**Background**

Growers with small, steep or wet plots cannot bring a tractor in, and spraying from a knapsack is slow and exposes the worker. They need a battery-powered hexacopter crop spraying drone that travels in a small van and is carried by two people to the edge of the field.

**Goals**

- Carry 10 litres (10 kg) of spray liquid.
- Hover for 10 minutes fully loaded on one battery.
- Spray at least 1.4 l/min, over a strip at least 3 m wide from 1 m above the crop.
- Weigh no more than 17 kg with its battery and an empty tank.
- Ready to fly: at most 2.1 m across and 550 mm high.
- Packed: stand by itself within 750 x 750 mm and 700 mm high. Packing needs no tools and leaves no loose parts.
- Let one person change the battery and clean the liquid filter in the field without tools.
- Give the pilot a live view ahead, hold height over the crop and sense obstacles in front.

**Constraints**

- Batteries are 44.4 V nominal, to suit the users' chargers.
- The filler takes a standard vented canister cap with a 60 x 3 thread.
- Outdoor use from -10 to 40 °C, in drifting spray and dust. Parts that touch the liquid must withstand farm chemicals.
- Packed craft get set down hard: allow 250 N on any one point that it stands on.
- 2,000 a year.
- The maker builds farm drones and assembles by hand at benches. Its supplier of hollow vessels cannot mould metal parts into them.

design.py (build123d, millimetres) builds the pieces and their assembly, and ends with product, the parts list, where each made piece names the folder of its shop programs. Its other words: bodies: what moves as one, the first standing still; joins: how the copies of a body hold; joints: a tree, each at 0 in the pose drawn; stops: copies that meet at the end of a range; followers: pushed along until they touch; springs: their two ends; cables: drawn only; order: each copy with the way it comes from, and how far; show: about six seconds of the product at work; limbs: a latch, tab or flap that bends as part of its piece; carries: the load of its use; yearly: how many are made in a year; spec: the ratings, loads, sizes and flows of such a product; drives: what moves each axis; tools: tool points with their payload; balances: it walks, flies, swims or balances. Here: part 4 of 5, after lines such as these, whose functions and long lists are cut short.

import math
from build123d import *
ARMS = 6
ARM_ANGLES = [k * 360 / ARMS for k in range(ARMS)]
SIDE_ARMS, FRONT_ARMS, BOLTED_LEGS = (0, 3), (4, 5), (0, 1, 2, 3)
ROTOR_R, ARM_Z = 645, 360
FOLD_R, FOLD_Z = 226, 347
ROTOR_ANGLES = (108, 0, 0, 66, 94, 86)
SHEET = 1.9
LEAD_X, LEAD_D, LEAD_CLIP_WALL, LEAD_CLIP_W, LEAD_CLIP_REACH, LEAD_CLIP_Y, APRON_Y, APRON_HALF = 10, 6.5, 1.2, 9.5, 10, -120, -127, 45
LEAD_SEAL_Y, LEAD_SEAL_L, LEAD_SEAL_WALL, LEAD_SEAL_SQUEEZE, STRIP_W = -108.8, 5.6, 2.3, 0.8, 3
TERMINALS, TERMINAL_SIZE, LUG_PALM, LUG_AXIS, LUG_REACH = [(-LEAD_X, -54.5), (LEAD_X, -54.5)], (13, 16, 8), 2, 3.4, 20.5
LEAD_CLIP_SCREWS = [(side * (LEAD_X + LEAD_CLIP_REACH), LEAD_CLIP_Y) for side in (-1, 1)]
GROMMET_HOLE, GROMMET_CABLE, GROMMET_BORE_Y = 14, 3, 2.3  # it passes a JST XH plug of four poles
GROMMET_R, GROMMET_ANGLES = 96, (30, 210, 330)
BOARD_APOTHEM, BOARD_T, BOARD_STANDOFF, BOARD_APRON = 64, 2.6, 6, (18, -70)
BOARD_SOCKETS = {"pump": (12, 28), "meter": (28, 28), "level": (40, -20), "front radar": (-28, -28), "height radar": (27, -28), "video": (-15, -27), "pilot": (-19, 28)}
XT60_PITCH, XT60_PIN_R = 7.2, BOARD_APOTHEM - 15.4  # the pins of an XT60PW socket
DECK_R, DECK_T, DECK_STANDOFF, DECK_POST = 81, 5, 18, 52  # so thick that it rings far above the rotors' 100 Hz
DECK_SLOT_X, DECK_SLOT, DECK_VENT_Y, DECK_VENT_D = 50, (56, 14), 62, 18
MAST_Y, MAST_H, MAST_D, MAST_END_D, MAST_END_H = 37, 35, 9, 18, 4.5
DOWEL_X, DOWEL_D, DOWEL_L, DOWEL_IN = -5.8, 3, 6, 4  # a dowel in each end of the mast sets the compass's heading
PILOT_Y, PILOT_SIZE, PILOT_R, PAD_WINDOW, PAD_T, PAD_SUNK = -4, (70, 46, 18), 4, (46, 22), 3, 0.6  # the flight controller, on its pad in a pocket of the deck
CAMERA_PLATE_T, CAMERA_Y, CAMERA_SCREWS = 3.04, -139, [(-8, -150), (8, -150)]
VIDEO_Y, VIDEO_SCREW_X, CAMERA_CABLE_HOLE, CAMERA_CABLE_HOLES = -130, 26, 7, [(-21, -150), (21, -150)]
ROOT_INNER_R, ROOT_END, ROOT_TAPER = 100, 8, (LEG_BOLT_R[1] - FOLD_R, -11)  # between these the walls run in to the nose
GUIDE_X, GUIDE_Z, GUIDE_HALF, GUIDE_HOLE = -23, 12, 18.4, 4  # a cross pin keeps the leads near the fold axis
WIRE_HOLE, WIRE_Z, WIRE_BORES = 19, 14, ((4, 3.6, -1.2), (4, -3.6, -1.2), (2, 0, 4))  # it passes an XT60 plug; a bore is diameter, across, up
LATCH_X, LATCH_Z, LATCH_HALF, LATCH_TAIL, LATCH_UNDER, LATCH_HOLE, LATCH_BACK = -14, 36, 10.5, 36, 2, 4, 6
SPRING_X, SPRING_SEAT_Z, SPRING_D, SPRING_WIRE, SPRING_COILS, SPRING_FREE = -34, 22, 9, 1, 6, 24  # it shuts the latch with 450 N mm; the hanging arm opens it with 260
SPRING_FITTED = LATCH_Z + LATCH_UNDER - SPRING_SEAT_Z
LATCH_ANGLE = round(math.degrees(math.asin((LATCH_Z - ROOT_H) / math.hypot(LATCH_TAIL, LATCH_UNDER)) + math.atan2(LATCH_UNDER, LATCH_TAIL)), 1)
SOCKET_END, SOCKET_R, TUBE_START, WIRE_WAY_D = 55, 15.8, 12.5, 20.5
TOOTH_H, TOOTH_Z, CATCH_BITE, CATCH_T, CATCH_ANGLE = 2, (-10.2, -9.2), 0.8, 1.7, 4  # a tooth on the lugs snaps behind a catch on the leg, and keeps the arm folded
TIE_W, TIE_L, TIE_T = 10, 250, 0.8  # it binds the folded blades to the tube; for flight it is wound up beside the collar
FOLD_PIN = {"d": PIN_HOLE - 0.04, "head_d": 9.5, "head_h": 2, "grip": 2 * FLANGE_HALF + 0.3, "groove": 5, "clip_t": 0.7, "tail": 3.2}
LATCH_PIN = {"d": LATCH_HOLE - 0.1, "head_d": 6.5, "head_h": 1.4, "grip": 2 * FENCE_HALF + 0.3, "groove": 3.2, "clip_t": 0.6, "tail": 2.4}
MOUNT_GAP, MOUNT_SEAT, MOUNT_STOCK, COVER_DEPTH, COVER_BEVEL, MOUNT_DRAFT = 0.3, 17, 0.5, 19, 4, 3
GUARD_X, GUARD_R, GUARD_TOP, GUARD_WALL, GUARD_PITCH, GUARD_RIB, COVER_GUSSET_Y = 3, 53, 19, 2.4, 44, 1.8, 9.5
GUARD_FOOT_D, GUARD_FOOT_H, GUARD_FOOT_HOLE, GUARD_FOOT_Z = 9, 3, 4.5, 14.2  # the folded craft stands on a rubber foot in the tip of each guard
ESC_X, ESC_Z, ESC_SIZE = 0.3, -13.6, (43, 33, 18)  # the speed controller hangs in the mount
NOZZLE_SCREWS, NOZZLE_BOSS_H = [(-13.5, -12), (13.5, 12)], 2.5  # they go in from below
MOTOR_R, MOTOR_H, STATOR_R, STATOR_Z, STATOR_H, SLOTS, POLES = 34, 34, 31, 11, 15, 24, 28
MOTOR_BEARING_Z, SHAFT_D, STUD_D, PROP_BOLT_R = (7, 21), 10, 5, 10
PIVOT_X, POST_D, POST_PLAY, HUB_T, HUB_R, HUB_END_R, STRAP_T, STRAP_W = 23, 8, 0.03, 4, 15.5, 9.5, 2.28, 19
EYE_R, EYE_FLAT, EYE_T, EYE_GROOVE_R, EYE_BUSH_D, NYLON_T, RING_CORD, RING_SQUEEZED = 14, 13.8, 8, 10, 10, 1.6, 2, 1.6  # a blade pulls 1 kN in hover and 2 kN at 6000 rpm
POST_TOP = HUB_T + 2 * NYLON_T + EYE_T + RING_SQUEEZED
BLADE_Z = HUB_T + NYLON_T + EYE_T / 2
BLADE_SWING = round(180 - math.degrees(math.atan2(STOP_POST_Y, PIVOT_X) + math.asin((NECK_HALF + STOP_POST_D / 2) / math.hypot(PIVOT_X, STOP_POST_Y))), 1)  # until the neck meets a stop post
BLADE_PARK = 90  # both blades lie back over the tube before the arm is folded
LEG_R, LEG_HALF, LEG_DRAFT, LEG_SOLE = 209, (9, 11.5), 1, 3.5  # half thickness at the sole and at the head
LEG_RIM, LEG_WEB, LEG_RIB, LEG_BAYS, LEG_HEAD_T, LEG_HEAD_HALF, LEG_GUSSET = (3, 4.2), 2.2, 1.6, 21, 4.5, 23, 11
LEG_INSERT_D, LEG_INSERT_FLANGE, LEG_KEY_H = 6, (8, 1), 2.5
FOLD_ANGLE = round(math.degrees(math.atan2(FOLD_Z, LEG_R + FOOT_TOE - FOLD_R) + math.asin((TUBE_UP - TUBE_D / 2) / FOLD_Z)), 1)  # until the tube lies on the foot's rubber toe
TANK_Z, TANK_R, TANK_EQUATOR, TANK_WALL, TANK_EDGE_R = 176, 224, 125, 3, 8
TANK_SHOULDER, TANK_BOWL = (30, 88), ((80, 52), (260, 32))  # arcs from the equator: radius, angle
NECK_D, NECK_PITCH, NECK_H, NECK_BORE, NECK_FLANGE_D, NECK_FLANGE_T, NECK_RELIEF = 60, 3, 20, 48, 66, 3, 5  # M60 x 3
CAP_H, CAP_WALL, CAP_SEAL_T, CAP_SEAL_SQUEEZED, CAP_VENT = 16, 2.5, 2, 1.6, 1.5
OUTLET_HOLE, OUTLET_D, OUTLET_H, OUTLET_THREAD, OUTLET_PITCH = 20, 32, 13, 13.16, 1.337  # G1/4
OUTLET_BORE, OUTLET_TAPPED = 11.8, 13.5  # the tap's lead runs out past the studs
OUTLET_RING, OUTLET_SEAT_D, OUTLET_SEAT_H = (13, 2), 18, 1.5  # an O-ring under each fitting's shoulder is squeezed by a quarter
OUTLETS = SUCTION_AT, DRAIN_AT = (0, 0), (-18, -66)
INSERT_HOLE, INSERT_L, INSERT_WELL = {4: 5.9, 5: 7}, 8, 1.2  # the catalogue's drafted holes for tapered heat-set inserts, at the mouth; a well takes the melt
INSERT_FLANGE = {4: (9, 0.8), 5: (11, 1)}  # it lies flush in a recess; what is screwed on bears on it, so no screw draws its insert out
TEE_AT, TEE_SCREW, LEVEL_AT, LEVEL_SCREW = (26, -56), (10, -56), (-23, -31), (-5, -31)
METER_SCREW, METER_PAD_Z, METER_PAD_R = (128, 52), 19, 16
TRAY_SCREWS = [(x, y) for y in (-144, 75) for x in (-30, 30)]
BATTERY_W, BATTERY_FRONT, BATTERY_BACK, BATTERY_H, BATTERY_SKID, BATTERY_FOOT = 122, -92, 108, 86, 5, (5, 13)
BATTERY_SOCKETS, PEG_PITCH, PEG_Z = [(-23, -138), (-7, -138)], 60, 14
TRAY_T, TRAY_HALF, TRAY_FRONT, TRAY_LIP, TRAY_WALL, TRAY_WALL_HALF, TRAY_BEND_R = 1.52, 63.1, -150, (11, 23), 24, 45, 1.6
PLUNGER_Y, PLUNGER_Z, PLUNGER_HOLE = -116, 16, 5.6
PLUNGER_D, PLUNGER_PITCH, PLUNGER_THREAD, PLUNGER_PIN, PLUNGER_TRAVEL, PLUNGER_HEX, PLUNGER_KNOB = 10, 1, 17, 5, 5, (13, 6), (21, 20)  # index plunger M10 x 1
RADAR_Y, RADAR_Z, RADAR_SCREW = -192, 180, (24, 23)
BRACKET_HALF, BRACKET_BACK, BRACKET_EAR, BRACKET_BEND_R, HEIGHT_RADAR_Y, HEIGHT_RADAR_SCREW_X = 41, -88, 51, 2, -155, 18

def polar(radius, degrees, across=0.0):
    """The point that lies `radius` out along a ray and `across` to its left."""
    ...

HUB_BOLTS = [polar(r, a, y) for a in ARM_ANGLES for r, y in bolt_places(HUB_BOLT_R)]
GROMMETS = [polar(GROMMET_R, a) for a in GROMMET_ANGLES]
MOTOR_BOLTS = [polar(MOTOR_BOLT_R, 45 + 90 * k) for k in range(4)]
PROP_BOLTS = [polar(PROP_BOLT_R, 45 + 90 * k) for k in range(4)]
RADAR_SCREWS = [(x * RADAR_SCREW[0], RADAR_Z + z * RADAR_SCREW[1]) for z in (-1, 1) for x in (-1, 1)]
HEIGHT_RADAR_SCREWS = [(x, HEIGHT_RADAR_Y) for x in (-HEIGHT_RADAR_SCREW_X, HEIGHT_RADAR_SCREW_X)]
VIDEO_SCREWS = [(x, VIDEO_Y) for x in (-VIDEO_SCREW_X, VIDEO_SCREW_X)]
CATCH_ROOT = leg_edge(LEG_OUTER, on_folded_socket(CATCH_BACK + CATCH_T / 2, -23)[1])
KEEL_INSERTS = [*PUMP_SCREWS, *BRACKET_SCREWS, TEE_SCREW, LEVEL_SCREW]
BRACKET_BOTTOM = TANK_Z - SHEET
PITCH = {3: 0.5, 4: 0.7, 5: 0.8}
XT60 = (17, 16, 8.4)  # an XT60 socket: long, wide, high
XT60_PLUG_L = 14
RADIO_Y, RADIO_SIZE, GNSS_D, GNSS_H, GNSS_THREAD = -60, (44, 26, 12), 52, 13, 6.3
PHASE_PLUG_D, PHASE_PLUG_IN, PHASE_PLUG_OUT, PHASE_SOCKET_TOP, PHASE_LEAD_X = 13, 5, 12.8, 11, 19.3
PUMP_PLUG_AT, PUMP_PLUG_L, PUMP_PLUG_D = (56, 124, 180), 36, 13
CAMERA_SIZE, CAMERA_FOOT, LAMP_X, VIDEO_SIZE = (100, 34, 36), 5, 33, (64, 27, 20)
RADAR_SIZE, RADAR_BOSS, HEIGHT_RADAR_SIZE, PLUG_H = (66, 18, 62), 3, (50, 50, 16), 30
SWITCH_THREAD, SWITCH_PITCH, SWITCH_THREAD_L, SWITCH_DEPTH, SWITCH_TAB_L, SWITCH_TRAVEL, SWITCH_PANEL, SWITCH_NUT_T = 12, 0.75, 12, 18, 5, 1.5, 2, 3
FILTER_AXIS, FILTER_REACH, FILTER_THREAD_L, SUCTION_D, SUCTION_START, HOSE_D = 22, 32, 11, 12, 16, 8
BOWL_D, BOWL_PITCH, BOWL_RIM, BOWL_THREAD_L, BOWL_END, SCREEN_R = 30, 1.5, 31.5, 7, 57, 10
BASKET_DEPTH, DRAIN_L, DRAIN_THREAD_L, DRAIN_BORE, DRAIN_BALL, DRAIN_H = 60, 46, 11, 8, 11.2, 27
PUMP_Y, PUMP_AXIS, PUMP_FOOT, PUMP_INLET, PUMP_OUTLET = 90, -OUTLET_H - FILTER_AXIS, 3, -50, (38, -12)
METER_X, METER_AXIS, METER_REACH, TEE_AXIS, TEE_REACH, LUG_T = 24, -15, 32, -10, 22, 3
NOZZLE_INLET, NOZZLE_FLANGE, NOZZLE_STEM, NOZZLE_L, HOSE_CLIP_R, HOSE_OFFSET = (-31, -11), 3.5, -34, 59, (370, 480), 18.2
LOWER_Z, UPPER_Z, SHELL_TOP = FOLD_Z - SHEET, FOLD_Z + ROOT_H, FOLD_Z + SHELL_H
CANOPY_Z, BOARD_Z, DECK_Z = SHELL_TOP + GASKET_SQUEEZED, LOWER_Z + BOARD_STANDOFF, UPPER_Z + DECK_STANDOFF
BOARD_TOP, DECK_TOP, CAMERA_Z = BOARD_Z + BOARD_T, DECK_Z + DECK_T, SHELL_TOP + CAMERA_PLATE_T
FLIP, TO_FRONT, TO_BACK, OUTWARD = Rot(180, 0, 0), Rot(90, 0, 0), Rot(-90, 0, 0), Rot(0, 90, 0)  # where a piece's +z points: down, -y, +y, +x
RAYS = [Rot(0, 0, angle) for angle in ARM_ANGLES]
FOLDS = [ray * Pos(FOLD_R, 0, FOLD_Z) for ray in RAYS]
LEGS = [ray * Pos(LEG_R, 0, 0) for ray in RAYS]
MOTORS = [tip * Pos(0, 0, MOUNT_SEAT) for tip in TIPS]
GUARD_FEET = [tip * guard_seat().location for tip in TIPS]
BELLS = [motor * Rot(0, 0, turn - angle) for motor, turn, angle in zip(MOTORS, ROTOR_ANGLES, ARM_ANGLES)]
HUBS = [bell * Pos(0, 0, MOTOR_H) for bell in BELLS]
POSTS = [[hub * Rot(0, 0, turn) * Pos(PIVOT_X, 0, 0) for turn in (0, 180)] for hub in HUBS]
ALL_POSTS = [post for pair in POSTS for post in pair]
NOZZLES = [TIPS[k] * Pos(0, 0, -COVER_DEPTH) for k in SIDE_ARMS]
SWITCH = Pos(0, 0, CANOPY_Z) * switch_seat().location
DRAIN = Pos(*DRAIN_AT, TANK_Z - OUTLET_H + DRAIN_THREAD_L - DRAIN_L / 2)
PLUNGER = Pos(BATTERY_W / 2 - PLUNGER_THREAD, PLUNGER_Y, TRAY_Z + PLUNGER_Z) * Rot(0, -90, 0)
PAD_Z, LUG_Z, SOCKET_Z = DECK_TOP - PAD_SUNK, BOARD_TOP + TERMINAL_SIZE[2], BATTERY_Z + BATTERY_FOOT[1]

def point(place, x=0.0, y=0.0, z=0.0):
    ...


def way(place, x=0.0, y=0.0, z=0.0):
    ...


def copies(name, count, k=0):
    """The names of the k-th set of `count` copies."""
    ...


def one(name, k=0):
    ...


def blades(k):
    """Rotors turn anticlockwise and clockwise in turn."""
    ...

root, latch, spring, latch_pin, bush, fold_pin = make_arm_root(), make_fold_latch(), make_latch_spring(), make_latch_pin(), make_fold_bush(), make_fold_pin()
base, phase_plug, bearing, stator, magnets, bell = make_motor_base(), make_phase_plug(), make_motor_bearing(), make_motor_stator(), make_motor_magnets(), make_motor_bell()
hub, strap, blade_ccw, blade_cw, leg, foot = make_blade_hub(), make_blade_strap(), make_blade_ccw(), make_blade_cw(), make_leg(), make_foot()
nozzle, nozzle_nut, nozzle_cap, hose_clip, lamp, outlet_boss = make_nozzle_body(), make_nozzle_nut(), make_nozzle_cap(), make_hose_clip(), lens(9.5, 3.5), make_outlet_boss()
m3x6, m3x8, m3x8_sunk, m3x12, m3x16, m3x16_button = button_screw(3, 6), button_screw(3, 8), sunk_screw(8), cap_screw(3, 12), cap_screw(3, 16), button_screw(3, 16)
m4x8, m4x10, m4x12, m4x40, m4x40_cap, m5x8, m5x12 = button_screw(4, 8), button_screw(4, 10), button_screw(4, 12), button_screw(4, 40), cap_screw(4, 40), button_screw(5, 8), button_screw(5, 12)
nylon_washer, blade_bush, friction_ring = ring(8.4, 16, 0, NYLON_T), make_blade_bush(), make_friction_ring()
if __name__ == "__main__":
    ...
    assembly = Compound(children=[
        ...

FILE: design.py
        *[motor * Pos(0, 0, z) * bearing for motor in MOTORS for z in MOTOR_BEARING_Z],  # Motor bearing
        *[motor * stator for motor in MOTORS],  # Motor stator
        *[place * magnets for place in BELLS],  # Motor magnets
        *[place * bell for place in BELLS],  # Motor bell
        *[place * hub for place in HUBS],  # Blade hub
        *[place * Pos(x, y, HUB_T) * m3x8_sunk for place in HUBS for x, y in PROP_BOLTS],  # Hub screw, thread lock
        *[post * Pos(0, 0, HUB_T) * nylon_washer for post in ALL_POSTS],  # Lower washer
        *[post * Pos(0, 0, BLADE_Z) * blade_ccw for pair in POSTS[::2] for post in pair],  # Blade CCW
        *[post * Pos(0, 0, BLADE_Z) * blade_cw for pair in POSTS[1::2] for post in pair],  # Blade CW
        *[post * Pos(0, 0, BLADE_Z - EYE_T / 2) * blade_bush for post in ALL_POSTS],  # Blade bush
        *[post * Pos(0, 0, BLADE_Z + EYE_T / 2) * nylon_washer for post in ALL_POSTS],  # Upper washer
        *[post * Pos(0, 0, POST_TOP - RING_SQUEEZED / 2) * friction_ring for post in ALL_POSTS],  # Friction ring
        *[place * Pos(0, 0, POST_TOP) * strap for place in HUBS],  # Blade strap
        *[post * Pos(0, 0, POST_TOP + STRAP_T) * m4x12 for post in ALL_POSTS],  # Strap screw, thread lock
        *[place * nozzle for place in NOZZLES],  # Nozzle body
        *[place * Pos(NOZZLE_INLET[0], 0, NOZZLE_INLET[1]) * OUTWARD * nozzle_nut for place in NOZZLES],  # Nozzle nut
        *[place * Pos(0, 0, NOZZLE_STEM) * nozzle_cap for place in NOZZLES],  # Nozzle cap
        *[place * Pos(x, y, -NOZZLE_FLANGE) * FLIP * m3x8 for place in NOZZLES for x, y in NOZZLE_SCREWS],  # Nozzle screw, nylon patch
        *[Pos(side * r, 0, ARM_Z) * OUTWARD * hose_clip for side in (1, -1) for r in HOSE_CLIP_R],  # Hose clip
    ])


# ---------------------------------------------------------------- product


def made(folder, material, finish, **more):
    return {"folder": folder, "material": material, "finish": finish, **more}


def unit(name, material, finish, grams, **more):
    return {"bought": name, "material": material, "finish": finish, "grams": grams, **more}


def standard(name, finish="stainless steel"):
    return {"bought": name, "finish": finish}


def thread(d, start, end, male=False, pitch=None):
    return {"male": male, "d": d, "pitch": pitch or PITCH[d], "from": list(start), "to": list(end)}


def tapped(d, places, z0, z1):
    return [thread(d, (x, y, z0), (x, y, z1)) for x, y in places]


def across_arm(k):
    """The turn that sets a propeller square to its arm, from where both blades swing back over the tube."""
    sense = -1 if k % 2 else 1
    return ((ARM_ANGLES[k] - ROTOR_ANGLES[k]) * sense + 90) % 360


def blades_at(angle, arms=range(ARMS)):
    return {f"blade {k + 1}{side}": sense * angle for k in arms for side, sense in (("a", 1), ("b", -1))}


MOTOR = "brushless outrunner motor 6215, 170 KV, 12S, 1800 W, 24 slots, 28 poles, two 6900 bearings, sensorless, with a keyed three-pole plug of 60 A in its base"
PUMP = "diaphragm pump 5 l/min 4.8 bar with brushless motor, 44.4 V 60 W, and its speed controller"
CAMERA_UNIT = "FPV camera 1080p with two LED lamps, 12 V 6 W"
NOZZLE = "spray nozzle with drip valve and flat-fan tip 110-02, for 8 mm hose"  # two give 1.6 l/min at 3.1 bar
SWITCH_UNIT = "panel push button 12 mm, momentary, flush, 2 A"
FILTER_UNIT = "angle suction filter, swivel stud G1/4 to push-in 12 mm, 50 mesh, with hand-screwed bowl and FKM seals"
TUBE_UNIT = "roll-wrapped carbon fibre tube 25 x 22 with an outer glass ply at both ends, cut to length and drilled, ends and holes sealed with epoxy"
DRAIN_UNIT = "mini ball valve G1/4, male to female, T handle, plastic with PTFE seats, 10 bar"
PLUNGER_UNIT = "index plunger M10x1, pin 5, travel 5, no rest position"
BLACK, BLACK_COAT = "#1d1e20 plastic", "#1d1e20 paint"

PIECES = {
    "Tank": made("tank", "HDPE", "#e2e4d8 plastic"),
    "Filler neck": made("filler_neck", "HDPE", "#e2e4d8 plastic", threads=[thread(NECK_D, (0, 0, NECK_H), (0, 0, NECK_FLANGE_T + NECK_RELIEF), True, NECK_PITCH)]),
    "Cap seal": made("cap_seal", "rubber FKM", "black rubber"),

    "Outlet boss": made("outlet_boss", "HDPE", "#e2e4d8 plastic", threads=[thread(OUTLET_THREAD, (0, 0, OUTLET_SEAT_H - OUTLET_H), (0, 0, -OUTLET_H + OUTLET_TAPPED), False, OUTLET_PITCH)]),
    "Leg": made("leg", "PA6-GF30", BLACK),
    "Foot": made("foot", "rubber EPDM", "#3a3b39 rubber"),
    "Battery tray": made("battery_tray", "aluminium 5052-H32", "plain aluminium"),
    "Radar bracket": made("radar_bracket", "aluminium 5052-H32", "black anodised"),
    "Radar plate": made("radar_plate", "aluminium 5052-H32", "#55585d paint"),
    "Lower plate": made("lower_plate", "aluminium 6061-T6", "black anodised"),
    "Upper plate": made("upper_plate", "aluminium 6061-T6", "black anodised"),
    "Power board": made("power_board", "FR4", "green"),
    "Avionics deck": made("avionics_deck", "phenolic laminate", BLACK),
    "Damping pad": made("damping_pad", "foam", "dark grey foam"),
    "Antenna mast": made("antenna_mast", "aluminium 6061-T6", "black anodised"),
    "Hub shell": made("hub_shell", "ASA", "#f1f3ee plastic"),
    "Lead seal": made("lead_seal", "rubber EPDM", "black rubber"),
    "Canopy gasket": made("canopy_gasket", "foam", "#dcdedb foam"),
    "Canopy": made("canopy", "ASA", "#f1f3ee plastic"),
    "Camera plate": made("camera_plate", "aluminium 6061-T6", "black anodised"),
    "Arm root": made("arm_root", "aluminium A380", BLACK_COAT),
    "Fold latch": made("fold_latch", "PA6-GF30", BLACK),
    "Latch spring": made("latch_spring", "stainless steel 304", "stainless steel"),
    "Fold pin": made("fold_pin", "stainless steel 304", "stainless steel"),
    "Latch pin": made("latch_pin", "stainless steel 304", "stainless steel"),
    "Guide pin": made("guide_pin", "stainless steel 304", "stainless steel"),
    "Tube socket": made("tube_socket", "aluminium A380", BLACK_COAT),
    "Tube collar": made("tube_collar", "silicone", "#eeeeee rubber"),
    "Motor mount": made("motor_mount", "aluminium A380", "#c4c6bf paint"),
    "Mount cover": made("mount_cover", "aluminium A380", "#c4c6bf paint"),
    "Blade hub": made("blade_hub", "aluminium 7075-T6", "black anodised"),
    "Blade strap": made("blade_strap", "aluminium 6061-T6", "black anodised"),
    "Blade CCW": made("blade_ccw", "PA6-GF30", "#2b2d2b plastic"),
    "Blade CW": made("blade_cw", "PA6-GF30", "#2b2d2b plastic"),

    "Arm tube": unit(TUBE_UNIT, "carbon fibre", "#26272a plastic", 63.7),
    "Root sleeve": unit(TUBE_UNIT, "glass fibre and epoxy", "#26272a plastic", 1.8),
    "Tip sleeve": unit(TUBE_UNIT, "glass fibre and epoxy", "#26272a plastic", 1),
    "Motor base": unit(MOTOR, "aluminium 7075", "black anodised", 48, threads=tapped(4, MOTOR_BOLTS, 0, 6.3)),
    "Motor bearing": unit(MOTOR, "bearing steel", "steel", 9),
    "Motor stator": unit(MOTOR, "copper on silicon steel", "copper", 188),
    "Motor magnets": unit(MOTOR, "NdFeB", "nickel", 26),
    "Motor bell": unit(MOTOR, "aluminium and steel", "black anodised", 75, threads=tapped(3, PROP_BOLTS, MOTOR_H, MOTOR_H - 5.3)),
    "Phase plug": unit(MOTOR, "PA6", "#e8b81c plastic", 4),
    "Speed controller": unit("potted build-in FOC speed controller 12S 50.4 V, 60 A, with heat spreader, two fixing lugs, telemetry and a three-pole motor socket", "aluminium", "black anodised", 55),
    "Heat pad": unit("self-adhesive thermal gap pad 30 x 16 x 4, soft, 5 W/mK", "silicone", "grey rubber", 5),
    "Power socket": unit("XT60PW-F board socket, 60 A", "PA6", "#e8b81c plastic", 4),
    "Power plug": unit("XT60 cable plug, 60 A", "PA6", "#e8b81c plastic", 4),
    "Flight controller": unit("flight controller with gyros, accelerometers and barometer, 5 V 3 W", "aluminium", "plain aluminium", 85),
    "Radio": unit("2.4 GHz control and telemetry radio, 5 V 1 W", "ABS", BLACK, 20),
    "Safety switch": unit(SWITCH_UNIT, "stainless steel 304", "stainless steel", 5, threads=[thread(SWITCH_THREAD, (0, 0, 0), (0, 0, -SWITCH_THREAD_L), True, SWITCH_PITCH)]),
    "Switch button": unit(SWITCH_UNIT, "stainless steel 304", "stainless steel", 0.8),
    "Switch nut": unit(SWITCH_UNIT, "nickel brass", "nickel", 1.1, threads=[thread(SWITCH_THREAD, (0, 0, -SWITCH_PANEL), (0, 0, -SWITCH_PANEL - SWITCH_NUT_T), False, SWITCH_PITCH)]),
    "Terminal": unit("press-fit power terminal 13 x 16, 30 pins, M5, 300 A", "brass", "tin", 13.5, threads=tapped(5, [(0, 0)], TERMINAL_SIZE[2], 1)),
    "Lead lug": unit("tubular crimp lug 10 mm2, M5, with a shrink sleeve", "copper", "tin", 3.6),
    "Pump plug": unit("pair of sealed in-line plugs, four poles, keyed, 5 A, IP67", "PA6", BLACK, 9),
    "Lead clip": unit("nylon P-clip for 6.5 mm cable, 9.5 wide, for M4", "PA6", BLACK, 0.6),
    "Satellite receiver": unit("GNSS receiver with compass, 5 V 0.5 W", "ABS", BLACK, 38, threads=tapped(4, [(0, 0)], 0, GNSS_THREAD)),
    "Camera": unit(CAMERA_UNIT, "ABS", "#151517 plastic", 75, threads=tapped(3, [(x, y - CAMERA_Y) for x, y in CAMERA_SCREWS], 0, 6.5)),
    "Camera lens": unit(CAMERA_UNIT, "glass", "#1f2a20 plastic", 3),
    "Camera lamp": unit(CAMERA_UNIT, "PC", "#e4e0d8 plastic", 2),
    "Video transmitter": unit("5.8 GHz video transmitter, 12 V 4 W", "aluminium", "#7d828c paint", 45, threads=tapped(3, [(x, 0) for x, _ in VIDEO_SCREWS], 0, -6.5)),
    "Front radar": unit("24 GHz obstacle radar, CAN, 12 V 2 W, IP67", "PC", "#33363a plastic", 85, threads=tapped(3, [(x, z - RADAR_Z) for x, z in RADAR_SCREWS], 0, 7.5)),
    "Height radar": unit("24 GHz terrain radar, CAN, 12 V 1.5 W, IP67", "PC", "#33363a plastic", 55, threads=tapped(3, [(x, 0) for x, _ in HEIGHT_RADAR_SCREWS], 0, 7.5)),
    "Level sensor": unit("capacitive level sensor for plastic tanks, 5 V", "ABS", BLACK, 8),
    "Battery": unit("lithium battery pack 12S 44.4 V 14 Ah, 25 C, in a hard case with handle, with 300 A fuse, protection board and thermistor", "ABS", "#c9cbb9 plastic", 4200,
                    threads=[thread(PLUNGER_D, *[(BATTERY_W / 2 - x, PLUNGER_Y, PLUNGER_Z - TRAY_T) for x in (PLUNGER_THREAD, 0)], False, PLUNGER_PITCH)]),
    "Plunger body": unit(PLUNGER_UNIT, "stainless steel 303", "stainless steel", 10, threads=[thread(PLUNGER_D, (0, 0, -1), (0, 0, -PLUNGER_THREAD), True, PLUNGER_PITCH)]),
    "Plunger pin": unit(PLUNGER_UNIT, "stainless steel pin with a pa6 knob", "#c9cbb9 plastic", 10),
    "Plus plug": unit("anti-spark bullet plug 10 mm, 300 A, red", "PA6", "#d8281e plastic", 18),
    "Minus plug": unit("bullet plug 10 mm, 300 A, black", "PA6", BLACK, 18),
    "Pump body": unit(PUMP, "PP-GF30", BLACK, 300),
    "Pump rotor": unit(PUMP, "aluminium and steel", "black anodised", 85),
    "Flow meter": unit("turbine flow meter 0.5 to 5 l/min, 5 V, for 8 mm hose", "POM", "#c8c8b0 plastic", 38),
    "Hose tee": unit("push-in tee for 8 mm hose, with lug, 10 bar", "PBT", BLACK, 14),
    "Filter stud": unit(FILTER_UNIT, "stainless steel 316", "stainless steel", 27, threads=[thread(OUTLET_THREAD, (0, 0, 0), (0, 0, -FILTER_THREAD_L), True, OUTLET_PITCH)]),
    "Filter head": unit(FILTER_UNIT, "PP", BLACK, 14, threads=[thread(BOWL_D, (0, 0, BOWL_RIM), (0, 0, BOWL_RIM + BOWL_THREAD_L), True, BOWL_PITCH)]),
    "Filter screen": unit(FILTER_UNIT, "PP", "#3060b0 plastic", 1),
    "Filter bowl": unit(FILTER_UNIT, "PP", "#e6e6dc plastic", 7, threads=[thread(BOWL_D, (0, 0, BOWL_RIM), (0, 0, BOWL_RIM + BOWL_THREAD_L + 2), False, BOWL_PITCH)]),
    "Drain valve": unit(DRAIN_UNIT, "PP-GF30", BLACK, 12, threads=[thread(OUTLET_THREAD, (0, 0, DRAIN_L / 2), (0, 0, DRAIN_L / 2 - DRAIN_THREAD_L), True, OUTLET_PITCH)]),
    "Drain handle": unit(DRAIN_UNIT, "PP-GF30", BLACK, 3),
    "Suction hose": unit("polyurethane hose 12 x 8", "TPU", "#e6e6dc plastic", 4),
    "Filler cap": unit("vented canister cap, thread 60 x 3", "PP", BLACK, 16, threads=[thread(NECK_D, (0, 0, 0), (0, 0, CAP_H - CAP_WALL), False, NECK_PITCH)]),
    "Filler basket": unit("basket strainer for a 48 mm neck, 30 mesh", "PP", "#3060b0 plastic", 6),
    "Nozzle body": unit(NOZZLE, "POM", "#cfcdcb plastic", 22),
    "Nozzle nut": unit(NOZZLE, "POM", "#4a4d42 plastic", 1),
    "Nozzle cap": unit(NOZZLE, "POM", "#0f9460 plastic", 7),
    "Hose clip": unit("nylon hose saddle for 25 mm tube and 8 mm hose", "PA6", BLACK, 1, flexible=True),
    "End plug": unit("rubber blanking plug for a 10 mm hole", "rubber", "black rubber", 0.5, flexible=True),
    "Guard foot": unit(f"push-in rubber bumper {GUARD_FOOT_D} x {GUARD_FOOT_H}, 70 Shore A, for a {GUARD_FOOT_HOLE} mm hole, {GUARD_WALL} mm panel", "rubber EPDM", "#c4c6bf rubber", 0.3),
    "Blade tie": unit(f"hook-and-loop tie {TIE_W} x {TIE_L} x {TIE_T}, UV-resistant", "nylon fabric", "#26272a fabric", 1),
    "Grommet": unit("slit sealing grommet for a 14 mm hole, two bores of 3, 2 mm panel", "rubber EPDM", "black rubber", 0.9, flexible=True),
    "Root grommet": unit("slit sealing grommet for a 19 mm hole, bores of 4, 4 and 2, 2 mm panel", "rubber EPDM", "black rubber", 1.7, flexible=True),
    "Shell strip": unit("self-adhesive closed-cell sponge strip 3 x 2", "foam", "dark grey foam", 2),
    "Small grommet": unit("rubber grommet for a 7 mm hole, 7 x 4, 3 mm panel", "rubber", "black rubber", 0.25, flexible=True),
    "Fold bush": unit("flanged plain bush 6 x 8 x 5, flange 12, plastic", "filled pa6 with solid lubricant", "dark grey plastic", 0.25),
    "Blade bush": unit("wrapped composite bush 8 x 10 x 8", "mild steel strip with sintered bronze and PTFE lining", "tin-plated steel", 1.7),
    "Leg insert": unit("flanged heat-set insert M4, through, for a 6 mm hole in a 4.5 mm wall", "brass", "brass", 0.9, threads=tapped(4, [(0, 0)], 0, -LEG_HEAD_T - LEG_INSERT_FLANGE[1])),
    **{f"Insert M{d}": unit(f"flanged tapered heat-set insert M{d} x {INSERT_L}, flange {INSERT_FLANGE[d][0]}, barbed, for a drafted hole of {INSERT_HOLE[d]}", "brass", "brass", grams, threads=tapped(d, [(0, 0)], 0, -INSERT_L)) for d, grams in ((4, 1.2), (5, 1.7))},
    "Shelf bush": unit("knurled compression limiter 6.8 x 8.5 x 4.5", "stainless steel 303", "stainless steel", 0.7),

    **{name: standard("ISO7380 M3x8") for name in ("Board screw, nylon patch", "Nozzle screw, nylon patch")},
    **{name: standard("ISO7380 M3x8") for name in ("Radar screw, nylon patch", "Height radar screw, nylon patch", "Camera screw, nylon patch", "Transmitter screw, nylon patch", "Locating screw, nylon patch")},
    **{name: standard("ISO4762 M3x12") for name in ("Cover screw, thread lock", "Controller screw, thread lock")},
    **{name: standard("ISO4762 M3x16") for name in ("Canopy screw, nylon patch", "Saddle screw, thread lock")}, "Clamp screw": standard("ISO4762 M3x25"),
    **{name: standard("ISO10511 M3") for name in ("Clamp nut", "Stay nut")},
    **{name: standard("ISO7380 M4x8") for name in ("Bracket screw, nylon patch", "Tray screw, nylon patch", "Clip screw, nylon patch", "Motor screw, thread lock")},
    **{name: standard("ISO7380 M4x10") for name in ("Pump screw, nylon patch", "Lug screw, nylon patch")},
    **{name: standard("CLINCH M3") for name in ("Bracket nut", "Canopy nut")},
    "Hub nut": standard("CLINCH M4"), "Tray washer": standard("ISO7089 M4"), "Tank washer": standard("ISO7089 M5"),
    **{name: standard("NYLON M8", BLACK) for name in ("Lower washer", "Upper washer")},
    "Plate screw, nylon patch": standard("ISO7380 M3x6"), "Deck screw, nylon patch": standard("ISO7380 M3x12"), "Stay screw": standard("ISO7380 M3x12"), "Stay washer": standard("ISO7089 M3"),
    "Hub screw, thread lock": standard("ISO10642 M3x8"), "Strap screw, thread lock": standard("ISO7380 M4x12"), "Terminal screw, nylon patch": standard("ISO7380 M5x8"),
    "Hub bolt, nylon patch": standard("ISO7380 M4x40"), "Leg bolt, nylon patch": standard("ISO4762 M4x40"), "Tank screw, nylon patch": standard("ISO7380 M5x12"), "Shell screw, nylon patch": standard("ISO7380 M3x16"),
    "Board standoff": standard(f"STANDOFF M3x{BOARD_STANDOFF}"), "Deck standoff": standard(f"STANDOFF M3x{DECK_STANDOFF}"),
    "Mast screw, nylon patch": standard("ISO4762 M4x45"), "Mast dowel": standard(f"ISO2338 {DOWEL_D}x{DOWEL_L}"),
    "Friction ring": {**standard(f"ORING {POST_D}x{RING_CORD}", "black rubber"), "material": "rubber EPDM"}, "Pin clip": standard(f"DIN6799 {FOLD_PIN['groove']}"),
    "Outlet ring": {**standard(f"ORING {OUTLET_RING[0]}x{OUTLET_RING[1]}", "black rubber"), "material": "rubber FKM"},
    **{name: standard(f"DIN6799 {LATCH_PIN['groove']}") for name in ("Latch clip", "Guide clip")},
}

M4_INSERTS = copies("Insert M4", len(KEEL_INSERTS) + 1 + len(TRAY_SCREWS))
HUB_NUTS = copies("Hub nut", len(HUB_BOLTS + LEAD_CLIP_SCREWS))
# The filler cap and the filter's bowl unscrew and the battery slides out, by their ways in ORDER; here they count as the frame
BODIES = {"frame": ["Tank-1"], "pump rotor": ["Pump rotor-1"], "button": ["Switch button-1"], "plunger": ["Plunger pin-1"], "drain": ["Drain handle-1"]}
JOINTS, STOPS, SPRINGS, DRIVES, LIMBS, FOLLOWERS = [], [], [], [], [], []
JOINS = [
    *[[insert, "Tank-1", "press"] for insert in M4_INSERTS + copies("Insert M5", 4)],  # melted in with a hot tip that has a depth stop
    *[[boss, "Tank-1", "weld"] for boss in copies("Outlet boss", len(OUTLETS))], ["Filler neck-1", "Tank-1", "weld"],
    ["Suction hose-1", "Filter head-1", "press"], ["Suction hose-1", "Pump body-1", "press"],  # held by the collets of push-in joints
    ["Plus plug-1", "Battery-1", "press"], ["Minus plug-1", "Battery-1", "press"],  # sprung contacts that pull apart by hand
    *[[nut, "Radar bracket-1", "press"] for nut in copies("Bracket nut", 2)], *[[one("Shelf bush", j), one("Leg", k), "press"] for j, k in enumerate(BOLTED_LEGS)],
    *[[nut, "Upper plate-1", "press"] for nut in copies("Canopy nut", ARMS) + copies("Deck standoff", 4)],
    *[[nut, "Lower plate-1", "press"] for nut in copies("Board standoff", 4) + HUB_NUTS],
    *[[grommet, "Lower plate-1", "snap"] for grommet in copies("Grommet", len(GROMMETS))], *[[grommet, "Camera plate-1", "snap"] for grommet in copies("Small grommet", 2)],
    *[[name, "Avionics deck-1", "glue"] for name in ("Damping pad-1", "Radio-1")], ["Flight controller-1", "Damping pad-1", "glue"],  # double-sided tape
    ["Shell strip-1", "Hub shell-1", "glue"], ["Lead seal-1", "Lower plate-1", "glue"],
    *[[dowel, "Antenna mast-1", "press"] for dowel in copies("Mast dowel", 2)], *[[terminal, "Power board-1", "press"] for terminal in copies("Terminal", 2)],
]
for k, fold in enumerate(FOLDS):
    n = k + 1
    BODIES[f"latch {n}"] = [one("Fold latch", k)]
    BODIES[f"arm {n}"] = [
        *[one(name, k) for name in ("Tube socket", "Fold pin", "Pin clip", "Locating screw, nylon patch", "Tube collar", "Blade tie", "Arm tube", "Root sleeve", "Tip sleeve")],
        *[one(name, k) for name in ("Motor mount", "Guard foot", "Mount cover", "End plug", "Speed controller", "Heat pad", "Phase plug", "Motor base", "Motor stator")],
        *[c for name, count in (("Clamp screw", 2), ("Clamp nut", 2), ("Cover screw, thread lock", 2), ("Saddle screw, thread lock", 2), ("Controller screw, thread lock", 2), ("Motor screw, thread lock", 4), ("Motor bearing", 2)) for c in copies(name, count, k)]]
    BODIES[f"rotor {n}"] = [
        *[one(name, k) for name in ("Motor bell", "Motor magnets", "Blade hub", "Blade strap")], *copies("Hub screw, thread lock", 4, k),
        *[c for name in ("Lower washer", "Upper washer", "Friction ring", "Strap screw, thread lock") for c in copies(name, 2, k)]]
    JOINS += [
        [one("Foot", k), one("Leg", k), "glue"], [one("Power socket", k), "Power board-1", "solder"],
        *[[insert, one("Leg", k), "press"] for insert in copies("Leg insert", 4, k)],  # melted in with a hot tip
        [one("Heat pad", k), one("Mount cover", k), "glue"], [one("Guide clip", k), one("Guide pin", k), "snap"],
        [one("Root grommet", k), one("Arm root", k), "snap"], *[[bush, blade, "press"] for bush, blade in zip(copies("Blade bush", 2, k), blades(k))],
        [one("Power plug", k), one("Power socket", k), "press"], [one("Phase plug", k), one("Speed controller", k), "press"],  # sprung contacts that pull apart by hand
        *[[bush, one("Arm root", k), "press"] for bush in copies("Fold bush", 2, k)], [one("Pin clip", k), one("Fold pin", k), "snap"], [one("Latch clip", k), one("Latch pin", k), "snap"],
        [one("Root sleeve", k), one("Tube socket", k), "clamp"], [one("Tip sleeve", k), one("Motor mount", k), "clamp"], [one("End plug", k), one("Mount cover", k), "snap"],
        [one("Guard foot", k), one("Motor mount", k), "snap"], [one("Blade tie", k), one("Arm tube", k), "tie"],
        [one("Tube collar", k), one("Arm tube", k), "press"]]  # rubber, stretched on
    JOINTS += [
        {"name": f"latch {n}", "type": "hinge", "on": "frame", "moves": f"latch {n}", "at": point(fold, LATCH_X, 0, LATCH_Z), "axis": way(fold, y=-1), "range": [0, LATCH_ANGLE]},
        {"name": f"fold {n}", "type": "hinge", "on": "frame", "moves": f"arm {n}", "at": point(fold), "axis": way(fold, y=1), "range": [0, FOLD_ANGLE], "after": {f"latch {n}": LATCH_ANGLE, f"rotor {n}": across_arm(k), **blades_at(BLADE_PARK, [k])},
         "holds_by": [one("Fold latch", k), one("Tube socket", k)], "lifted": True},  # the latch holds it spread, the leg's catch folded; the craft is lifted off its legs, and set down on the six guard feet
        {"name": f"rotor {n}", "type": "hinge", "on": f"arm {n}", "moves": f"rotor {n}", "at": point(MOTORS[k]), "axis": [0, 0, -1 if k % 2 else 1]}]
    STOPS += [{"joint": f"{name} {n}", "at": at, "between": [one(piece, k), one(met, k)]} for name, at, piece, met in (
        ("latch", 0, "Fold latch", "Tube socket"), ("latch", LATCH_ANGLE, "Fold latch", "Arm root"), ("fold", 0, "Tube socket", "Arm root"), ("fold", FOLD_ANGLE, "Arm tube", "Foot"))]
    (x, z), wide = CATCH_ROOT, LEG_HALF[1]
    LIMBS.append({"name": f"catch {n}", "of": one("Leg", k), "box": [[x + 0.5, -wide, z - 4], [x + 21, wide, z + 6]], "at": point(LEGS[k], x + 0.5, 0, z), "axis": way(LEGS[k], y=1), "range": [0, CATCH_ANGLE]})
    FOLLOWERS.append({"joint": f"catch {n}", "between": [f"catch {n}", one("Tube socket", k)], "toward": -1})
    SPRINGS.append({"copy": one("Latch spring", k), "from": ["frame", point(fold, SPRING_X, 0, SPRING_SEAT_Z)], "to": [f"latch {n}", point(fold, SPRING_X, 0, SPRING_SEAT_Z + SPRING_FITTED)]})
    DRIVES.append({"joint": f"rotor {n}", "by": [one("Motor stator", k), one("Motor bell", k)], "rated": 1.3, "peak": 2.4, "speed": 36000})
    for side, blade, bush, washer, post in zip("ab", blades(k), copies("Blade bush", 2, k), copies("Upper washer", 2, k), POSTS[k]):
        BODIES[f"blade {n}{side}"] = [blade, bush]
        STOPS += [{"joint": f"blade {n}{side}", "at": at, "between": [blade, one("Blade hub", k)]} for at in (-BLADE_SWING, BLADE_SWING)]
        JOINTS.append({"name": f"blade {n}{side}", "type": "hinge", "on": f"rotor {n}", "moves": f"blade {n}{side}", "at": point(post, z=BLADE_Z), "axis": [0, 0, -1 if k % 2 else 1],
                       "range": [-BLADE_SWING, BLADE_SWING], "holds_by": [washer, blade]})
for j, k in enumerate(SIDE_ARMS):
    BODIES[f"arm {k + 1}"] += [*[one(name, j) for name in ("Nozzle body", "Nozzle nut", "Nozzle cap")], *copies("Nozzle screw, nylon patch", 2, j), *copies("Hose clip", 2, j)]
    JOINS += [[clip, one("Arm tube", k), "clamp"] for clip in copies("Hose clip", 2, j)]
JOINTS.append({"name": "pump", "type": "hinge", "on": "frame", "moves": "pump rotor", "at": [0, PUMP_Y + 40, TANK_Z + PUMP_AXIS], "axis": [0, 1, 0]})
JOINTS.append({"name": "arming", "type": "slide", "on": "frame", "moves": "button", "at": point(SWITCH), "axis": way(SWITCH, z=-1), "range": [0, SWITCH_TRAVEL], "holds_by": "hand"})  # the switch's own spring returns it
JOINTS.append({"name": "battery lock", "type": "slide", "on": "frame", "moves": "plunger", "at": point(PLUNGER), "axis": way(PLUNGER, z=1), "range": [0, PLUNGER_TRAVEL], "holds_by": "hand"})  # its own spring returns it
JOINTS.append({"name": "drain", "type": "hinge", "on": "frame", "moves": "drain", "at": point(DRAIN), "axis": [-1, 0, 0], "range": [0, 90], "holds_by": ["Drain valve-1", "Drain handle-1"]})
DRIVES.append({"joint": "pump", "by": ["Pump body-1", "Pump rotor-1"], "rated": 0.12, "peak": 0.25, "speed": 18000})


# Rails and drives
#   44.4 V (50.4 full), 68 A in hover, 266 A for ten seconds: battery of 350 A with its 300 A fuse, two 300 A plugs (the isolator), 8 AWG silicone leads (56 K warmer after the ten seconds), bolted lugs, power board.
#     Six speed controllers, 11 A in hover and 44 A peak each (2.4 N m at 6000 rpm from a pack that has sagged to 40 V): XT60 and a 12 AWG pair through root and tube. Each hangs in its motor's mount and feeds it by a three-pole plug.
#     Pump, 1.4 A: fused outlet of the power board, four-core cable with its PWM line, and a sealed plug at the pump.
#   5 V, 1 A, from a converter with a fuse of its own: only the flight controller, and through it radio, satellite receiver and safety switch.
#   12 V, 1.2 A, from a second converter and fuse: camera with lamps and video transmitter; front radar and height radar, each on a CAN cable.
#   5 V, 25 mA, from a regulator on the 12 V behind a resettable fuse: flow meter and level sensor, whose signals reach the flight controller through resistors.
#   Signals: a lead from the flight controller to each speed controller, for PWM and for its amps and heat; one multicore to the power board for volts, CAN, pump, flow and level.
#   Stop: the remote's stop switch and the safety switch in the back of the canopy end the PWM. Without PWM, as when the flight controller hangs and its watchdog resets it,
#     the speed controllers brake the rotors. An aircraft has no contactor in its supply. The motors have no encoders or brakes.


def cable(d, finish, *stations):
    """Stations are (point, direction, body); a missing direction runs from neighbour to neighbour, a missing body is the frame."""
    through = []
    for i, station in enumerate(stations):
        at, along, body = (*station, None, None)[:3]
        along = along or Vector(*stations[min(i + 1, len(stations) - 1)][0]) - Vector(*stations[max(i - 1, 0)][0])
        through.append([body or "frame", [round(v, 2) for v in at], [round(v, 3) for v in Vector(*along).normalized()]])
    return {"d": d, "finish": finish, "through": through}


def on_ray(angle, r, z, outward, upward, across=0.0, body=None):
    """A station in the upright plane of a ray."""
    return ((*polar(r, angle, across), z), (*polar(outward, angle), upward), body)


def round_tank(angle, off):
    """Stations that follow the tank's skin from its top round to its bowl."""
    (shoulder, _), (side, turn), (bowl, _) = TANK_SHOULDER, *TANK_BOWL
    level_z = TANK_Z + TANK_EQUATOR
    bowl_centre = polar(side - bowl, -turn)
    arcs = [((TANK_R - shoulder, 0), shoulder, a) for a in (85, 45, 0)] + [((TANK_R - side, 0), side, -a) for a in (turn / 2, turn)] + [((TANK_R - side + bowl_centre[0], bowl_centre[1]), bowl, -turn - 7)]
    return [on_ray(angle, x + polar(r + off, a)[0], level_z + z + polar(r + off, a)[1], *polar(1, a - 90)) for (x, z), r, a in arcs]


def through_grommet(angle, socket, side):
    """From a socket on the power board out over its edge, down through a grommet and into the gap over the tank."""
    across = side * GROMMET_BORE_Y
    return [((*socket, BOARD_TOP + 7), RISING), on_ray(angle, 62, UPPER_Z - 6, 1, 0, across), on_ray(angle, GROMMET_R - 14, UPPER_Z - 10, 1, -0.4, across),
            on_ray(angle, GROMMET_R, FOLD_Z + 3, 0, -1, across), on_ray(angle, GROMMET_R, FOLD_Z - 3, 0, -1, across)]


def down_leg(angle, side):
    """Over the tank's shoulder, round the leg's gusset and down beside the leg."""
    return [on_ray(angle, 174, 334.3, 1, -0.05, side * 18.5), *[on_ray(angle, 188, z, 0, -1, side * 13.2) for z in (319, 236)], on_ray(angle, 168, 213, -1, -0.35, side * 13.2)]


RISING, FALLING, RED, BLACK_WIRE, HOSE = (0, 0, 1), (0, 0, -1), "#d8281e rubber", "black rubber", "#e4e4da plastic"
PILOT_Z, PILOT_X, PILOT_SIDE = PAD_Z + PAD_T + 9, PILOT_SIZE[0] / 2 + 2, PILOT_SIZE[1] / 2 + 2
GAP_Z = FOLD_Z - 12  # between the hub and the tank
LEAD_Z = FOLD_Z + LEAD_CLIP_WALL + LEAD_D / 2
TWIST_R, TWIST_TURNS, TWIST_FROM, TWIST_TO = 6.5, 3, FOLD_R + 50, ROTOR_R - 80  # a loose twist in the tube stores 20 mm of wire; the fold draws 14


def twisted(angle, phase, arm):
    """Stations of a wire along its tube, a quarter turn apart."""
    steps, length = 4 * TWIST_TURNS, TWIST_TO - TWIST_FROM
    stations = []
    for step in range(1, steps):
        (across, up), (sideways, upward) = polar(TWIST_R, phase + 90 * step), polar(2 * math.pi * TWIST_R * TWIST_TURNS / length, phase + 90 * step + 90)
        stations.append(((*polar(TWIST_FROM + length * step / steps, angle, across), ARM_Z + up), (*polar(1, angle, sideways), upward), arm))
    return stations


# The battery leads: from their lugs down through the seal and the clips. Unplugged, they lift level, clear of the battery's way out.
CABLES = [cable(LEAD_D, finish, ((x, y - LUG_REACH, LUG_Z + LUG_AXIS), (0, -1, 0)), *[((x, at, LEAD_Z), (0, -1, 0)) for at in (LEAD_SEAL_Y, LEAD_CLIP_Y - LEAD_CLIP_W / 2)],
                ((0.7 * x - 3, LEAD_CLIP_Y - 26, LEAD_Z - 22), (-0.25, 0, -1)), ((*socket, SOCKET_Z + PLUG_H), FALLING)) for finish, (x, y), socket in zip((RED, BLACK_WIRE), TERMINALS, BATTERY_SOCKETS)]

for k, angle in enumerate(ARM_ANGLES):
    arm, side, row = f"arm {k + 1}", (1, 1, -1, -1, -1, 1)[k], (-4.5, 4.5, 4.5, -4.5, -13.5, -13.5)[k] + PILOT_Y
    from_plug = [[on_ray(angle, BOARD_APOTHEM + XT60_PLUG_L, BOARD_TOP + XT60[2] / 2, 1, 0, pole * XT60_PITCH / 2)] for pole in (1, -1)]
    from_pilot = [((side * PILOT_X, row, PILOT_Z), (side, 0, 0)), ((side * DECK_SLOT_X, row, DECK_Z), FALLING), on_ray(angle, 66, UPPER_Z - 8, 1, -0.3)]
    for finish, start, phase, (d, across, up) in zip((RED, BLACK_WIRE, "#e8e8e8 rubber"), [*from_plug, from_pilot], (330, 210, 90), WIRE_BORES):
        CABLES.append(cable(d, finish, *start, *[on_ray(angle, r, FOLD_Z + z + up, 1, 0, across) for r, z in ((ROOT_INNER_R - 2, WIRE_Z), (ROOT_INNER_R + 6, WIRE_Z), (148, 8), (174, 12))],
                            on_ray(angle, FOLD_R + GUIDE_X, FOLD_Z + GUIDE_Z - (GUIDE_HOLE + d) / 2 - 0.7, 1, 0, across), on_ray(angle, FOLD_R + TUBE_START + 4, ARM_Z + up, 1, 0, across, arm), *twisted(angle, phase, arm),
                            on_ray(angle, ROTOR_R + ESC_X - ESC_SIZE[0] / 2, ARM_Z - 3 + up, 1, 0, across, arm)))
    CABLES += [cable(2.5, finish, *[on_ray(angle, ROTOR_R + PHASE_LEAD_X, ARM_Z + MOUNT_SEAT + z, 0, 1, across, arm) for z in (PHASE_PLUG_IN, STATOR_Z)])
               for finish, across in (("#d8b020 rubber", -2.8), (RED, 0), (BLACK_WIRE, 2.8))]  # the phase leads, from the plug to the windings
CABLES += [
    cable(3.5, BLACK_WIRE, ((*BOARD_SOCKETS["pilot"], BOARD_TOP + 7), RISING), ((-DECK_SLOT_X - 1, 16, DECK_Z), RISING), ((-PILOT_X, PILOT_Y + 13.5, PILOT_Z), (1, 0, 0))),
    cable(2.5, BLACK_WIRE, ((14, PILOT_Y + PILOT_SIDE, PILOT_Z), (0, 1, 0)), ((16, MAST_Y, DECK_TOP + MAST_H), RISING)),
    cable(2, BLACK_WIRE, ((0, PILOT_Y - PILOT_SIDE, PILOT_Z), (0, -1, 0)), ((0, RADIO_Y + RADIO_SIZE[1] / 2, DECK_TOP + 7), (0, -1, 0))),
    cable(2, BLACK_WIRE, ((-14, PILOT_Y + PILOT_SIDE, PILOT_Z), (0, 1, 0)), ((-24, 68, DECK_TOP + 5), (-1, 0.2, 0)), ((-44, 40, DECK_TOP + 9), (0.3, -1, 0.2)), ((-24, 34, DECK_TOP + 17), (0.5, 1, 0.3)),
          (point(SWITCH, 2.5, 0, -SWITCH_DEPTH - SWITCH_TAB_L), way(SWITCH, z=1))),  # with a loop, so that the canopy lifts and the lead can be unplugged
    cable(GROMMET_CABLE, BLACK_WIRE, *through_grommet(30, BOARD_SOCKETS["pump"], 1), on_ray(32, 114, GAP_Z, 1, 0), on_ray(34, 150, GAP_Z + 0.5, 1, 0), *round_tank(36, 2.5), ((112, 108, 193),),
          *[((PUMP_PLUG_AT[0] + x, *PUMP_PLUG_AT[1:]), (-1, 0, 0)) for x in (PUMP_PLUG_L, 0)], ((42, 120, 162), (-0.2, -0.1, -1)), ((20, PUMP_Y + 25, TANK_Z + PUMP_AXIS), (-1, 0, 0))),
    cable(GROMMET_CABLE, BLACK_WIRE, *through_grommet(30, BOARD_SOCKETS["meter"], -1), on_ray(28, 114, GAP_Z, 1, 0), on_ray(29, 150, GAP_Z + 0.5, 1, 0), *round_tank(31, 2.5)[:-1], ((168, 92, 218),),
          ((METER_SCREW[0] + METER_X + 8, METER_SCREW[1] + 15, TANK_Z + METER_PAD_Z - 4), (-0.4, -1, -0.3))),
    cable(GROMMET_CABLE, BLACK_WIRE, *through_grommet(330, BOARD_SOCKETS["level"], 1), on_ray(333, 114, GAP_Z, 1, 0), on_ray(350, 152, GAP_Z + 0.3, 1, 0.02), *down_leg(0, -1), ((120, -22, 190),), ((60, -24, 173.5),),
          ((10, -20, 173.5), (-1, 0, 0)), ((LEVEL_AT[0] + 8, LEVEL_AT[1] + 7.5, TANK_Z - 3.5), (-1, -0.4, 0))),
    cable(GROMMET_CABLE, BLACK_WIRE, *through_grommet(330, BOARD_SOCKETS["height radar"], -1), on_ray(328, 114, GAP_Z, 1, 0), on_ray(330, 150, GAP_Z + 0.5, 1, 0), *round_tank(332, 2.5), ((110, -95, 190),), ((70, -138, 172),),
          ((HEIGHT_RADAR_SIZE[0] / 2, HEIGHT_RADAR_Y, BRACKET_BOTTOM - 8), (-1, 0, 0))),
    cable(GROMMET_CABLE, BLACK_WIRE, *through_grommet(210, BOARD_SOCKETS["front radar"], -1), on_ray(207, 114, GAP_Z, 1, 0), on_ray(190, 152, GAP_Z + 0.3, 1, 0.02), *down_leg(180, 1), ((-112, -70, 186),), ((-52, -172, 166),),
          ((-30, -190, 134), (0.3, -0.4, -1)), ((-14, -200, 114), (1, -0.2, 0)), ((0, RADAR_Y - SHEET - 8, RADAR_Z - RADAR_SIZE[2] / 2 - 22), RISING)),
    cable(GROMMET_CABLE, BLACK_WIRE, *through_grommet(210, BOARD_SOCKETS["video"], 1), ((-85, -66, GAP_Z), (0, -1, 0)), ((-72, -98, GAP_Z + 1),), ((-44, -124, GAP_Z + 3),), ((-26, -137, 343),), ((-16, -136, SHELL_TOP - VIDEO_SIZE[2]), RISING)),
    *[cable(3, BLACK_WIRE, ((x, y, CAMERA_Z + CAMERA_FOOT), FALLING), ((x, y, SHELL_TOP - 3), FALLING), ((1.2 * x, y - 1, SHELL_TOP - 22), FALLING), ((1.1 * x, y + 9, SHELL_TOP - 32), (0, 1, 0)), ((x, y + 19, SHELL_TOP - VIDEO_SIZE[2]), RISING))
      for x, y in CAMERA_CABLE_HOLES],
]

# Hoses: pump, flow meter, tee, and from there to each side arm. They are polyurethane, 8 x 5, drawn as cables
METER_AT, METER_Z = (METER_SCREW[0] + METER_X, METER_SCREW[1]), TANK_Z + METER_PAD_Z + METER_AXIS
TEE_Z = TANK_Z + TEE_AXIS


def along_arm(side, arm):
    return [*[((side * r, HOSE_OFFSET, ARM_Z), (side, 0, 0), arm) for r in HOSE_CLIP_R], ((side * 570, 20, 335), (side, -0.3, -0.13), arm),  # folded, it passes beside the foot
            ((side * (ROTOR_R + NOZZLE_INLET[0]), 0, ARM_Z - COVER_DEPTH + NOZZLE_INLET[1]), (side, 0, 0), arm)]


CABLES += [
    cable(HOSE_D, HOSE, ((PUMP_OUTLET[0], PUMP_Y + PUMP_OUTLET[1], TANK_Z + PUMP_AXIS), (1, 0, 0)), ((88, 100, 160),), ((125, 122, 178), (1, 0, 0.3)), ((METER_AT[0], METER_AT[1] + METER_REACH, METER_Z), (0, -1, 0))),
    cable(HOSE_D, HOSE, ((METER_AT[0], METER_AT[1] - METER_REACH, METER_Z), (0, -1, 0)), ((118, -14, 176), (-1, 0, -0.25)), ((58, -4, 164), (-1, 0, 0)), ((TEE_AT[0], TEE_AT[1] + TEE_REACH, TEE_Z), (0, -1, 0))),
    cable(HOSE_D, HOSE, ((TEE_AT[0], TEE_AT[1] - TEE_REACH, TEE_Z), (0, -1, 0)), ((56, -108, 161), (1, 0, 0)), ((120, -50, 158),), ((178, 40, 178),), ((226, 62, 250),), ((285, 42, 335), None, "arm 1"), *along_arm(1, "arm 1")),
    cable(HOSE_D, HOSE, ((*TEE_AT, TEE_Z - TEE_REACH), FALLING), ((-8, -48, 110), (-1, 0.3, -0.1)), ((-125, 20, 95),), ((-222, 50, 138),), ((-268, 55, 240),), ((-305, 42, 328), None, "arm 4"), *along_arm(-1, "arm 4")),
    *[cable(2, BLACK_WIRE, ((side * 601, -5, 345), FALLING, arm), ((side * 593, -6, 337), (-side, 0, 0), arm), ((side * 584, -5, 348.5), (-0.3 * side, 0, 1), arm))
      for side, arm in ((1, "arm 1"), (-1, "arm 4"))],  # the loop of a tie under each side mount, drawn as a cable
]


def put(names, come_from, travel=40, **more):
    return {"put": [names] if isinstance(names, str) else names, "from": list(come_from), "travel": travel, **more}


def group(name, first, *steps):
    return {"group": name, "steps": [{"put": [first] if isinstance(first, str) else first}, *steps]}


ABOVE, BELOW, FRONT, BACK = RISING, FALLING, (0, -1, 0), (0, 1, 0)


def leg_steps(k):
    bush = [put(one("Shelf bush", BOLTED_LEGS.index(k)), BELOW, 10)] if k in BOLTED_LEGS else []
    return [group(f"leg {k + 1}", one("Leg", k), put(one("Foot", k), BELOW), put(copies("Leg insert", 4, k), BELOW, 10), *bush), put(f"@leg {k + 1}", way(RAYS[k], x=1), 90)]


def arm_steps(k):
    """An arm is built on the bench, from the motor inward; the speed controller is plugged and screwed on, and its leads go down the tube, before the cover is shut.
    On the hub, their plug goes in at the root's nose and through its end wall, and the slit grommet is closed round them."""
    n, inward, outward, left, right = k + 1, way(RAYS[k], x=-1), way(RAYS[k], x=1), way(RAYS[k], y=1), way(RAYS[k], y=-1)
    nozzle, clips = [], []
    if k in SIDE_ARMS:
        j = SIDE_ARMS.index(k)
        nozzle = [put([one(name, j) for name in ("Nozzle body", "Nozzle nut", "Nozzle cap")], BELOW), put(copies("Nozzle screw, nylon patch", 2, j), BELOW)]
        clips = [put(copies("Hose clip", 2, j), BACK)]
    return [
        group(f"cover {n}", one("Mount cover", k), put(one("End plug", k), outward, 20), put(one("Heat pad", k), ABOVE)),
        group(f"arm {n}", one("Motor mount", k), put(one("Guard foot", k), way(GUARD_FEET[k], z=1), 12),
              put([*[one(name, k) for name in ("Motor base", "Phase plug", "Motor stator", "Motor magnets", "Motor bell")], *copies("Motor bearing", 2, k)], ABOVE), put(copies("Motor screw, thread lock", 4, k), BELOW),
              put(one("Speed controller", k), BELOW), put(copies("Controller screw, thread lock", 2, k), BELOW), put([one(name, k) for name in ("Arm tube", "Root sleeve", "Tip sleeve")], inward, 60),
              put(f"@cover {n}", BELOW), put(copies("Cover screw, thread lock", 2, k), BELOW), put(copies("Saddle screw, thread lock", 2, k), BELOW), *nozzle, *clips,
              put(one("Tube collar", k), inward, 70), put(one("Tube socket", k), inward, 60), put(one("Locating screw, nylon patch", k), left, 20), put(copies("Clamp screw", 2, k), right), put(copies("Clamp nut", 2, k), left),
              {"put": [one("Blade tie", k)], "in_place": "wound"}),
        {"put": [one("Power plug", k)], "path": [way(RAYS[k], x=8), [0, 0, FOLD_Z + WIRE_Z - BOARD_TOP - XT60[2] / 2], way(RAYS[k], x=200)]}, put(one("Root grommet", k), inward, 12),
        put(f"@arm {n}", outward), put(one("Fold pin", k), right, 60), put(one("Pin clip", k), inward, 12), put(one("Guide pin", k), right, 50), put(one("Guide clip", k), ABOVE, 12),
        put(one("Latch spring", k), ABOVE), put(one("Fold latch", k), ABOVE), put(one("Latch pin", k), right), put(one("Latch clip", k), ABOVE, 12)]


def propeller_steps(k):
    """The two blades of a rotor are a pair, matched on the bench to 0.1 g and 10 g mm: that leaves under 2 N of unbalance in hover."""
    return [*[group(blade, blade, put(bush, ABOVE, 15)) for blade, bush in zip(blades(k), copies("Blade bush", 2, k))],
            put(one("Blade hub", k), ABOVE), put(copies("Hub screw, thread lock", 4, k), ABOVE), put(copies("Lower washer", 2, k), ABOVE), *[put(f"@{blade}", ABOVE) for blade in blades(k)],
            put(copies("Upper washer", 2, k), ABOVE), put(copies("Friction ring", 2, k), ABOVE), put(one("Blade strap", k), ABOVE), put(copies("Strap screw, thread lock", 2, k), ABOVE)]


ORDER = [
    group("cap", "Filler cap-1", put("Cap seal-1", BELOW)),
    group("radar", "Radar plate-1", put("Front radar-1", FRONT), put(copies("Radar screw, nylon patch", 4), BACK)),
    group("bracket", "Radar bracket-1", put(copies("Bracket nut", 2), BACK, 15), put("Height radar-1", BELOW), put(copies("Height radar screw, nylon patch", 2), ABOVE), put("@radar", FRONT), put(copies("Plate screw, nylon patch", 2), FRONT)),
    group("tank", "Tank-1", put(M4_INSERTS[:-len(TRAY_SCREWS)] + copies("Insert M5", 4), BELOW), put(M4_INSERTS[-len(TRAY_SCREWS):], ABOVE),
          put(copies("Outlet boss", len(OUTLETS)), BELOW), put("Filler neck-1", ABOVE), put("Filler basket-1", ABOVE, 70), put("@cap", ABOVE),
          put(copies("Outlet ring", len(OUTLETS)), BELOW), put(["Drain valve-1", "Drain handle-1"], BELOW), put(["Filter stud-1", "Filter head-1", "Filter screen-1", "Filter bowl-1"], BELOW), put("Suction hose-1", BACK), put(["Pump body-1", "Pump rotor-1"], BACK, 120), put(copies("Pump screw, nylon patch", 4), BELOW, 70), put("Pump plug-1", BELOW),
          put(["Flow meter-1", "Hose tee-1", "Level sensor-1"], BELOW, 60), put(copies("Lug screw, nylon patch", 3), BELOW),
          put("Battery tray-1", ABOVE, 120), put(copies("Tray washer", 4), ABOVE, 110), put(copies("Tray screw, nylon patch", 4), ABOVE, 110),
          put("@bracket", FRONT, 80), put(copies("Bracket screw, nylon patch", 2), BELOW), put(copies("Stay screw", 2), FRONT), put(copies("Stay washer", 2), BACK, 12), put(copies("Stay nut", 2), BACK, 12)),
    {"put": ["@tank"]},
    *[step for k in range(ARMS) for step in leg_steps(k)],
    put(copies("Tank washer", 4), BELOW), put(copies("Tank screw, nylon patch", 4), BELOW),
    group("board", "Power board-1", put(copies("Power socket", ARMS) + copies("Terminal", 2), ABOVE)),
    group("upper plate", "Upper plate-1", put(copies("Canopy nut", ARMS) + copies("Deck standoff", 4), BELOW)),
    *[group(f"root {k + 1}", one("Arm root", k), *[put(bush, way(RAYS[k], y=side), 15) for bush, side in zip(copies("Fold bush", 2, k), (-1, 1))]) for k in range(ARMS)],
    group("hub", "Lower plate-1", put(copies("Board standoff", 4) + HUB_NUTS, BELOW), put(copies("Grommet", len(GROMMETS)), ABOVE), put("@board", ABOVE), put(copies("Board screw, nylon patch", 4), ABOVE),
          put(copies("Lead lug", 2), ABOVE), put(copies("Terminal screw, nylon patch", 2), ABOVE), put("Lead seal-1", ABOVE), put(copies("Lead clip", 2), ABOVE), put(copies("Clip screw, nylon patch", 2), ABOVE),
          *[put(f"@root {k + 1}", ABOVE) for k in range(ARMS)],
          put("@upper plate", ABOVE), put(copies("Hub bolt, nylon patch", 4 * ARMS), ABOVE, 50)),
    put("@hub", ABOVE, 60), put(copies("Leg bolt, nylon patch", 4 * ARMS), ABOVE, 50),
    *[step for k in range(ARMS) for step in arm_steps(k)],
    group("mast", "Antenna mast-1", put("Mast dowel-1", BELOW, 15), put("Mast dowel-2", ABOVE, 15)),
    group("deck", "Avionics deck-1", put(["Damping pad-1", "Radio-1"], ABOVE), put("Flight controller-1", ABOVE), put("@mast", ABOVE), put("Satellite receiver-1", ABOVE), put("Mast screw, nylon patch-1", BELOW, 55)),
    group("shell", "Hub shell-1", put("Shell strip-1", BELOW)),
    put("@shell", ABOVE, 60), put("@deck", ABOVE), put(copies("Deck screw, nylon patch", 4), ABOVE, 60),
    group("camera", "Camera plate-1", put(copies("Small grommet", 2), ABOVE), put("Video transmitter-1", BELOW), put(copies("Transmitter screw, nylon patch", 2), ABOVE), put(["Camera-1", "Camera lens-1", *copies("Camera lamp", 2)], ABOVE), put(copies("Camera screw, nylon patch", 2), BELOW)),
    group("canopy", "Canopy-1", put(["Safety switch-1", "Switch button-1"], way(SWITCH, z=1)), put("Switch nut-1", way(SWITCH, z=-1), 30)),
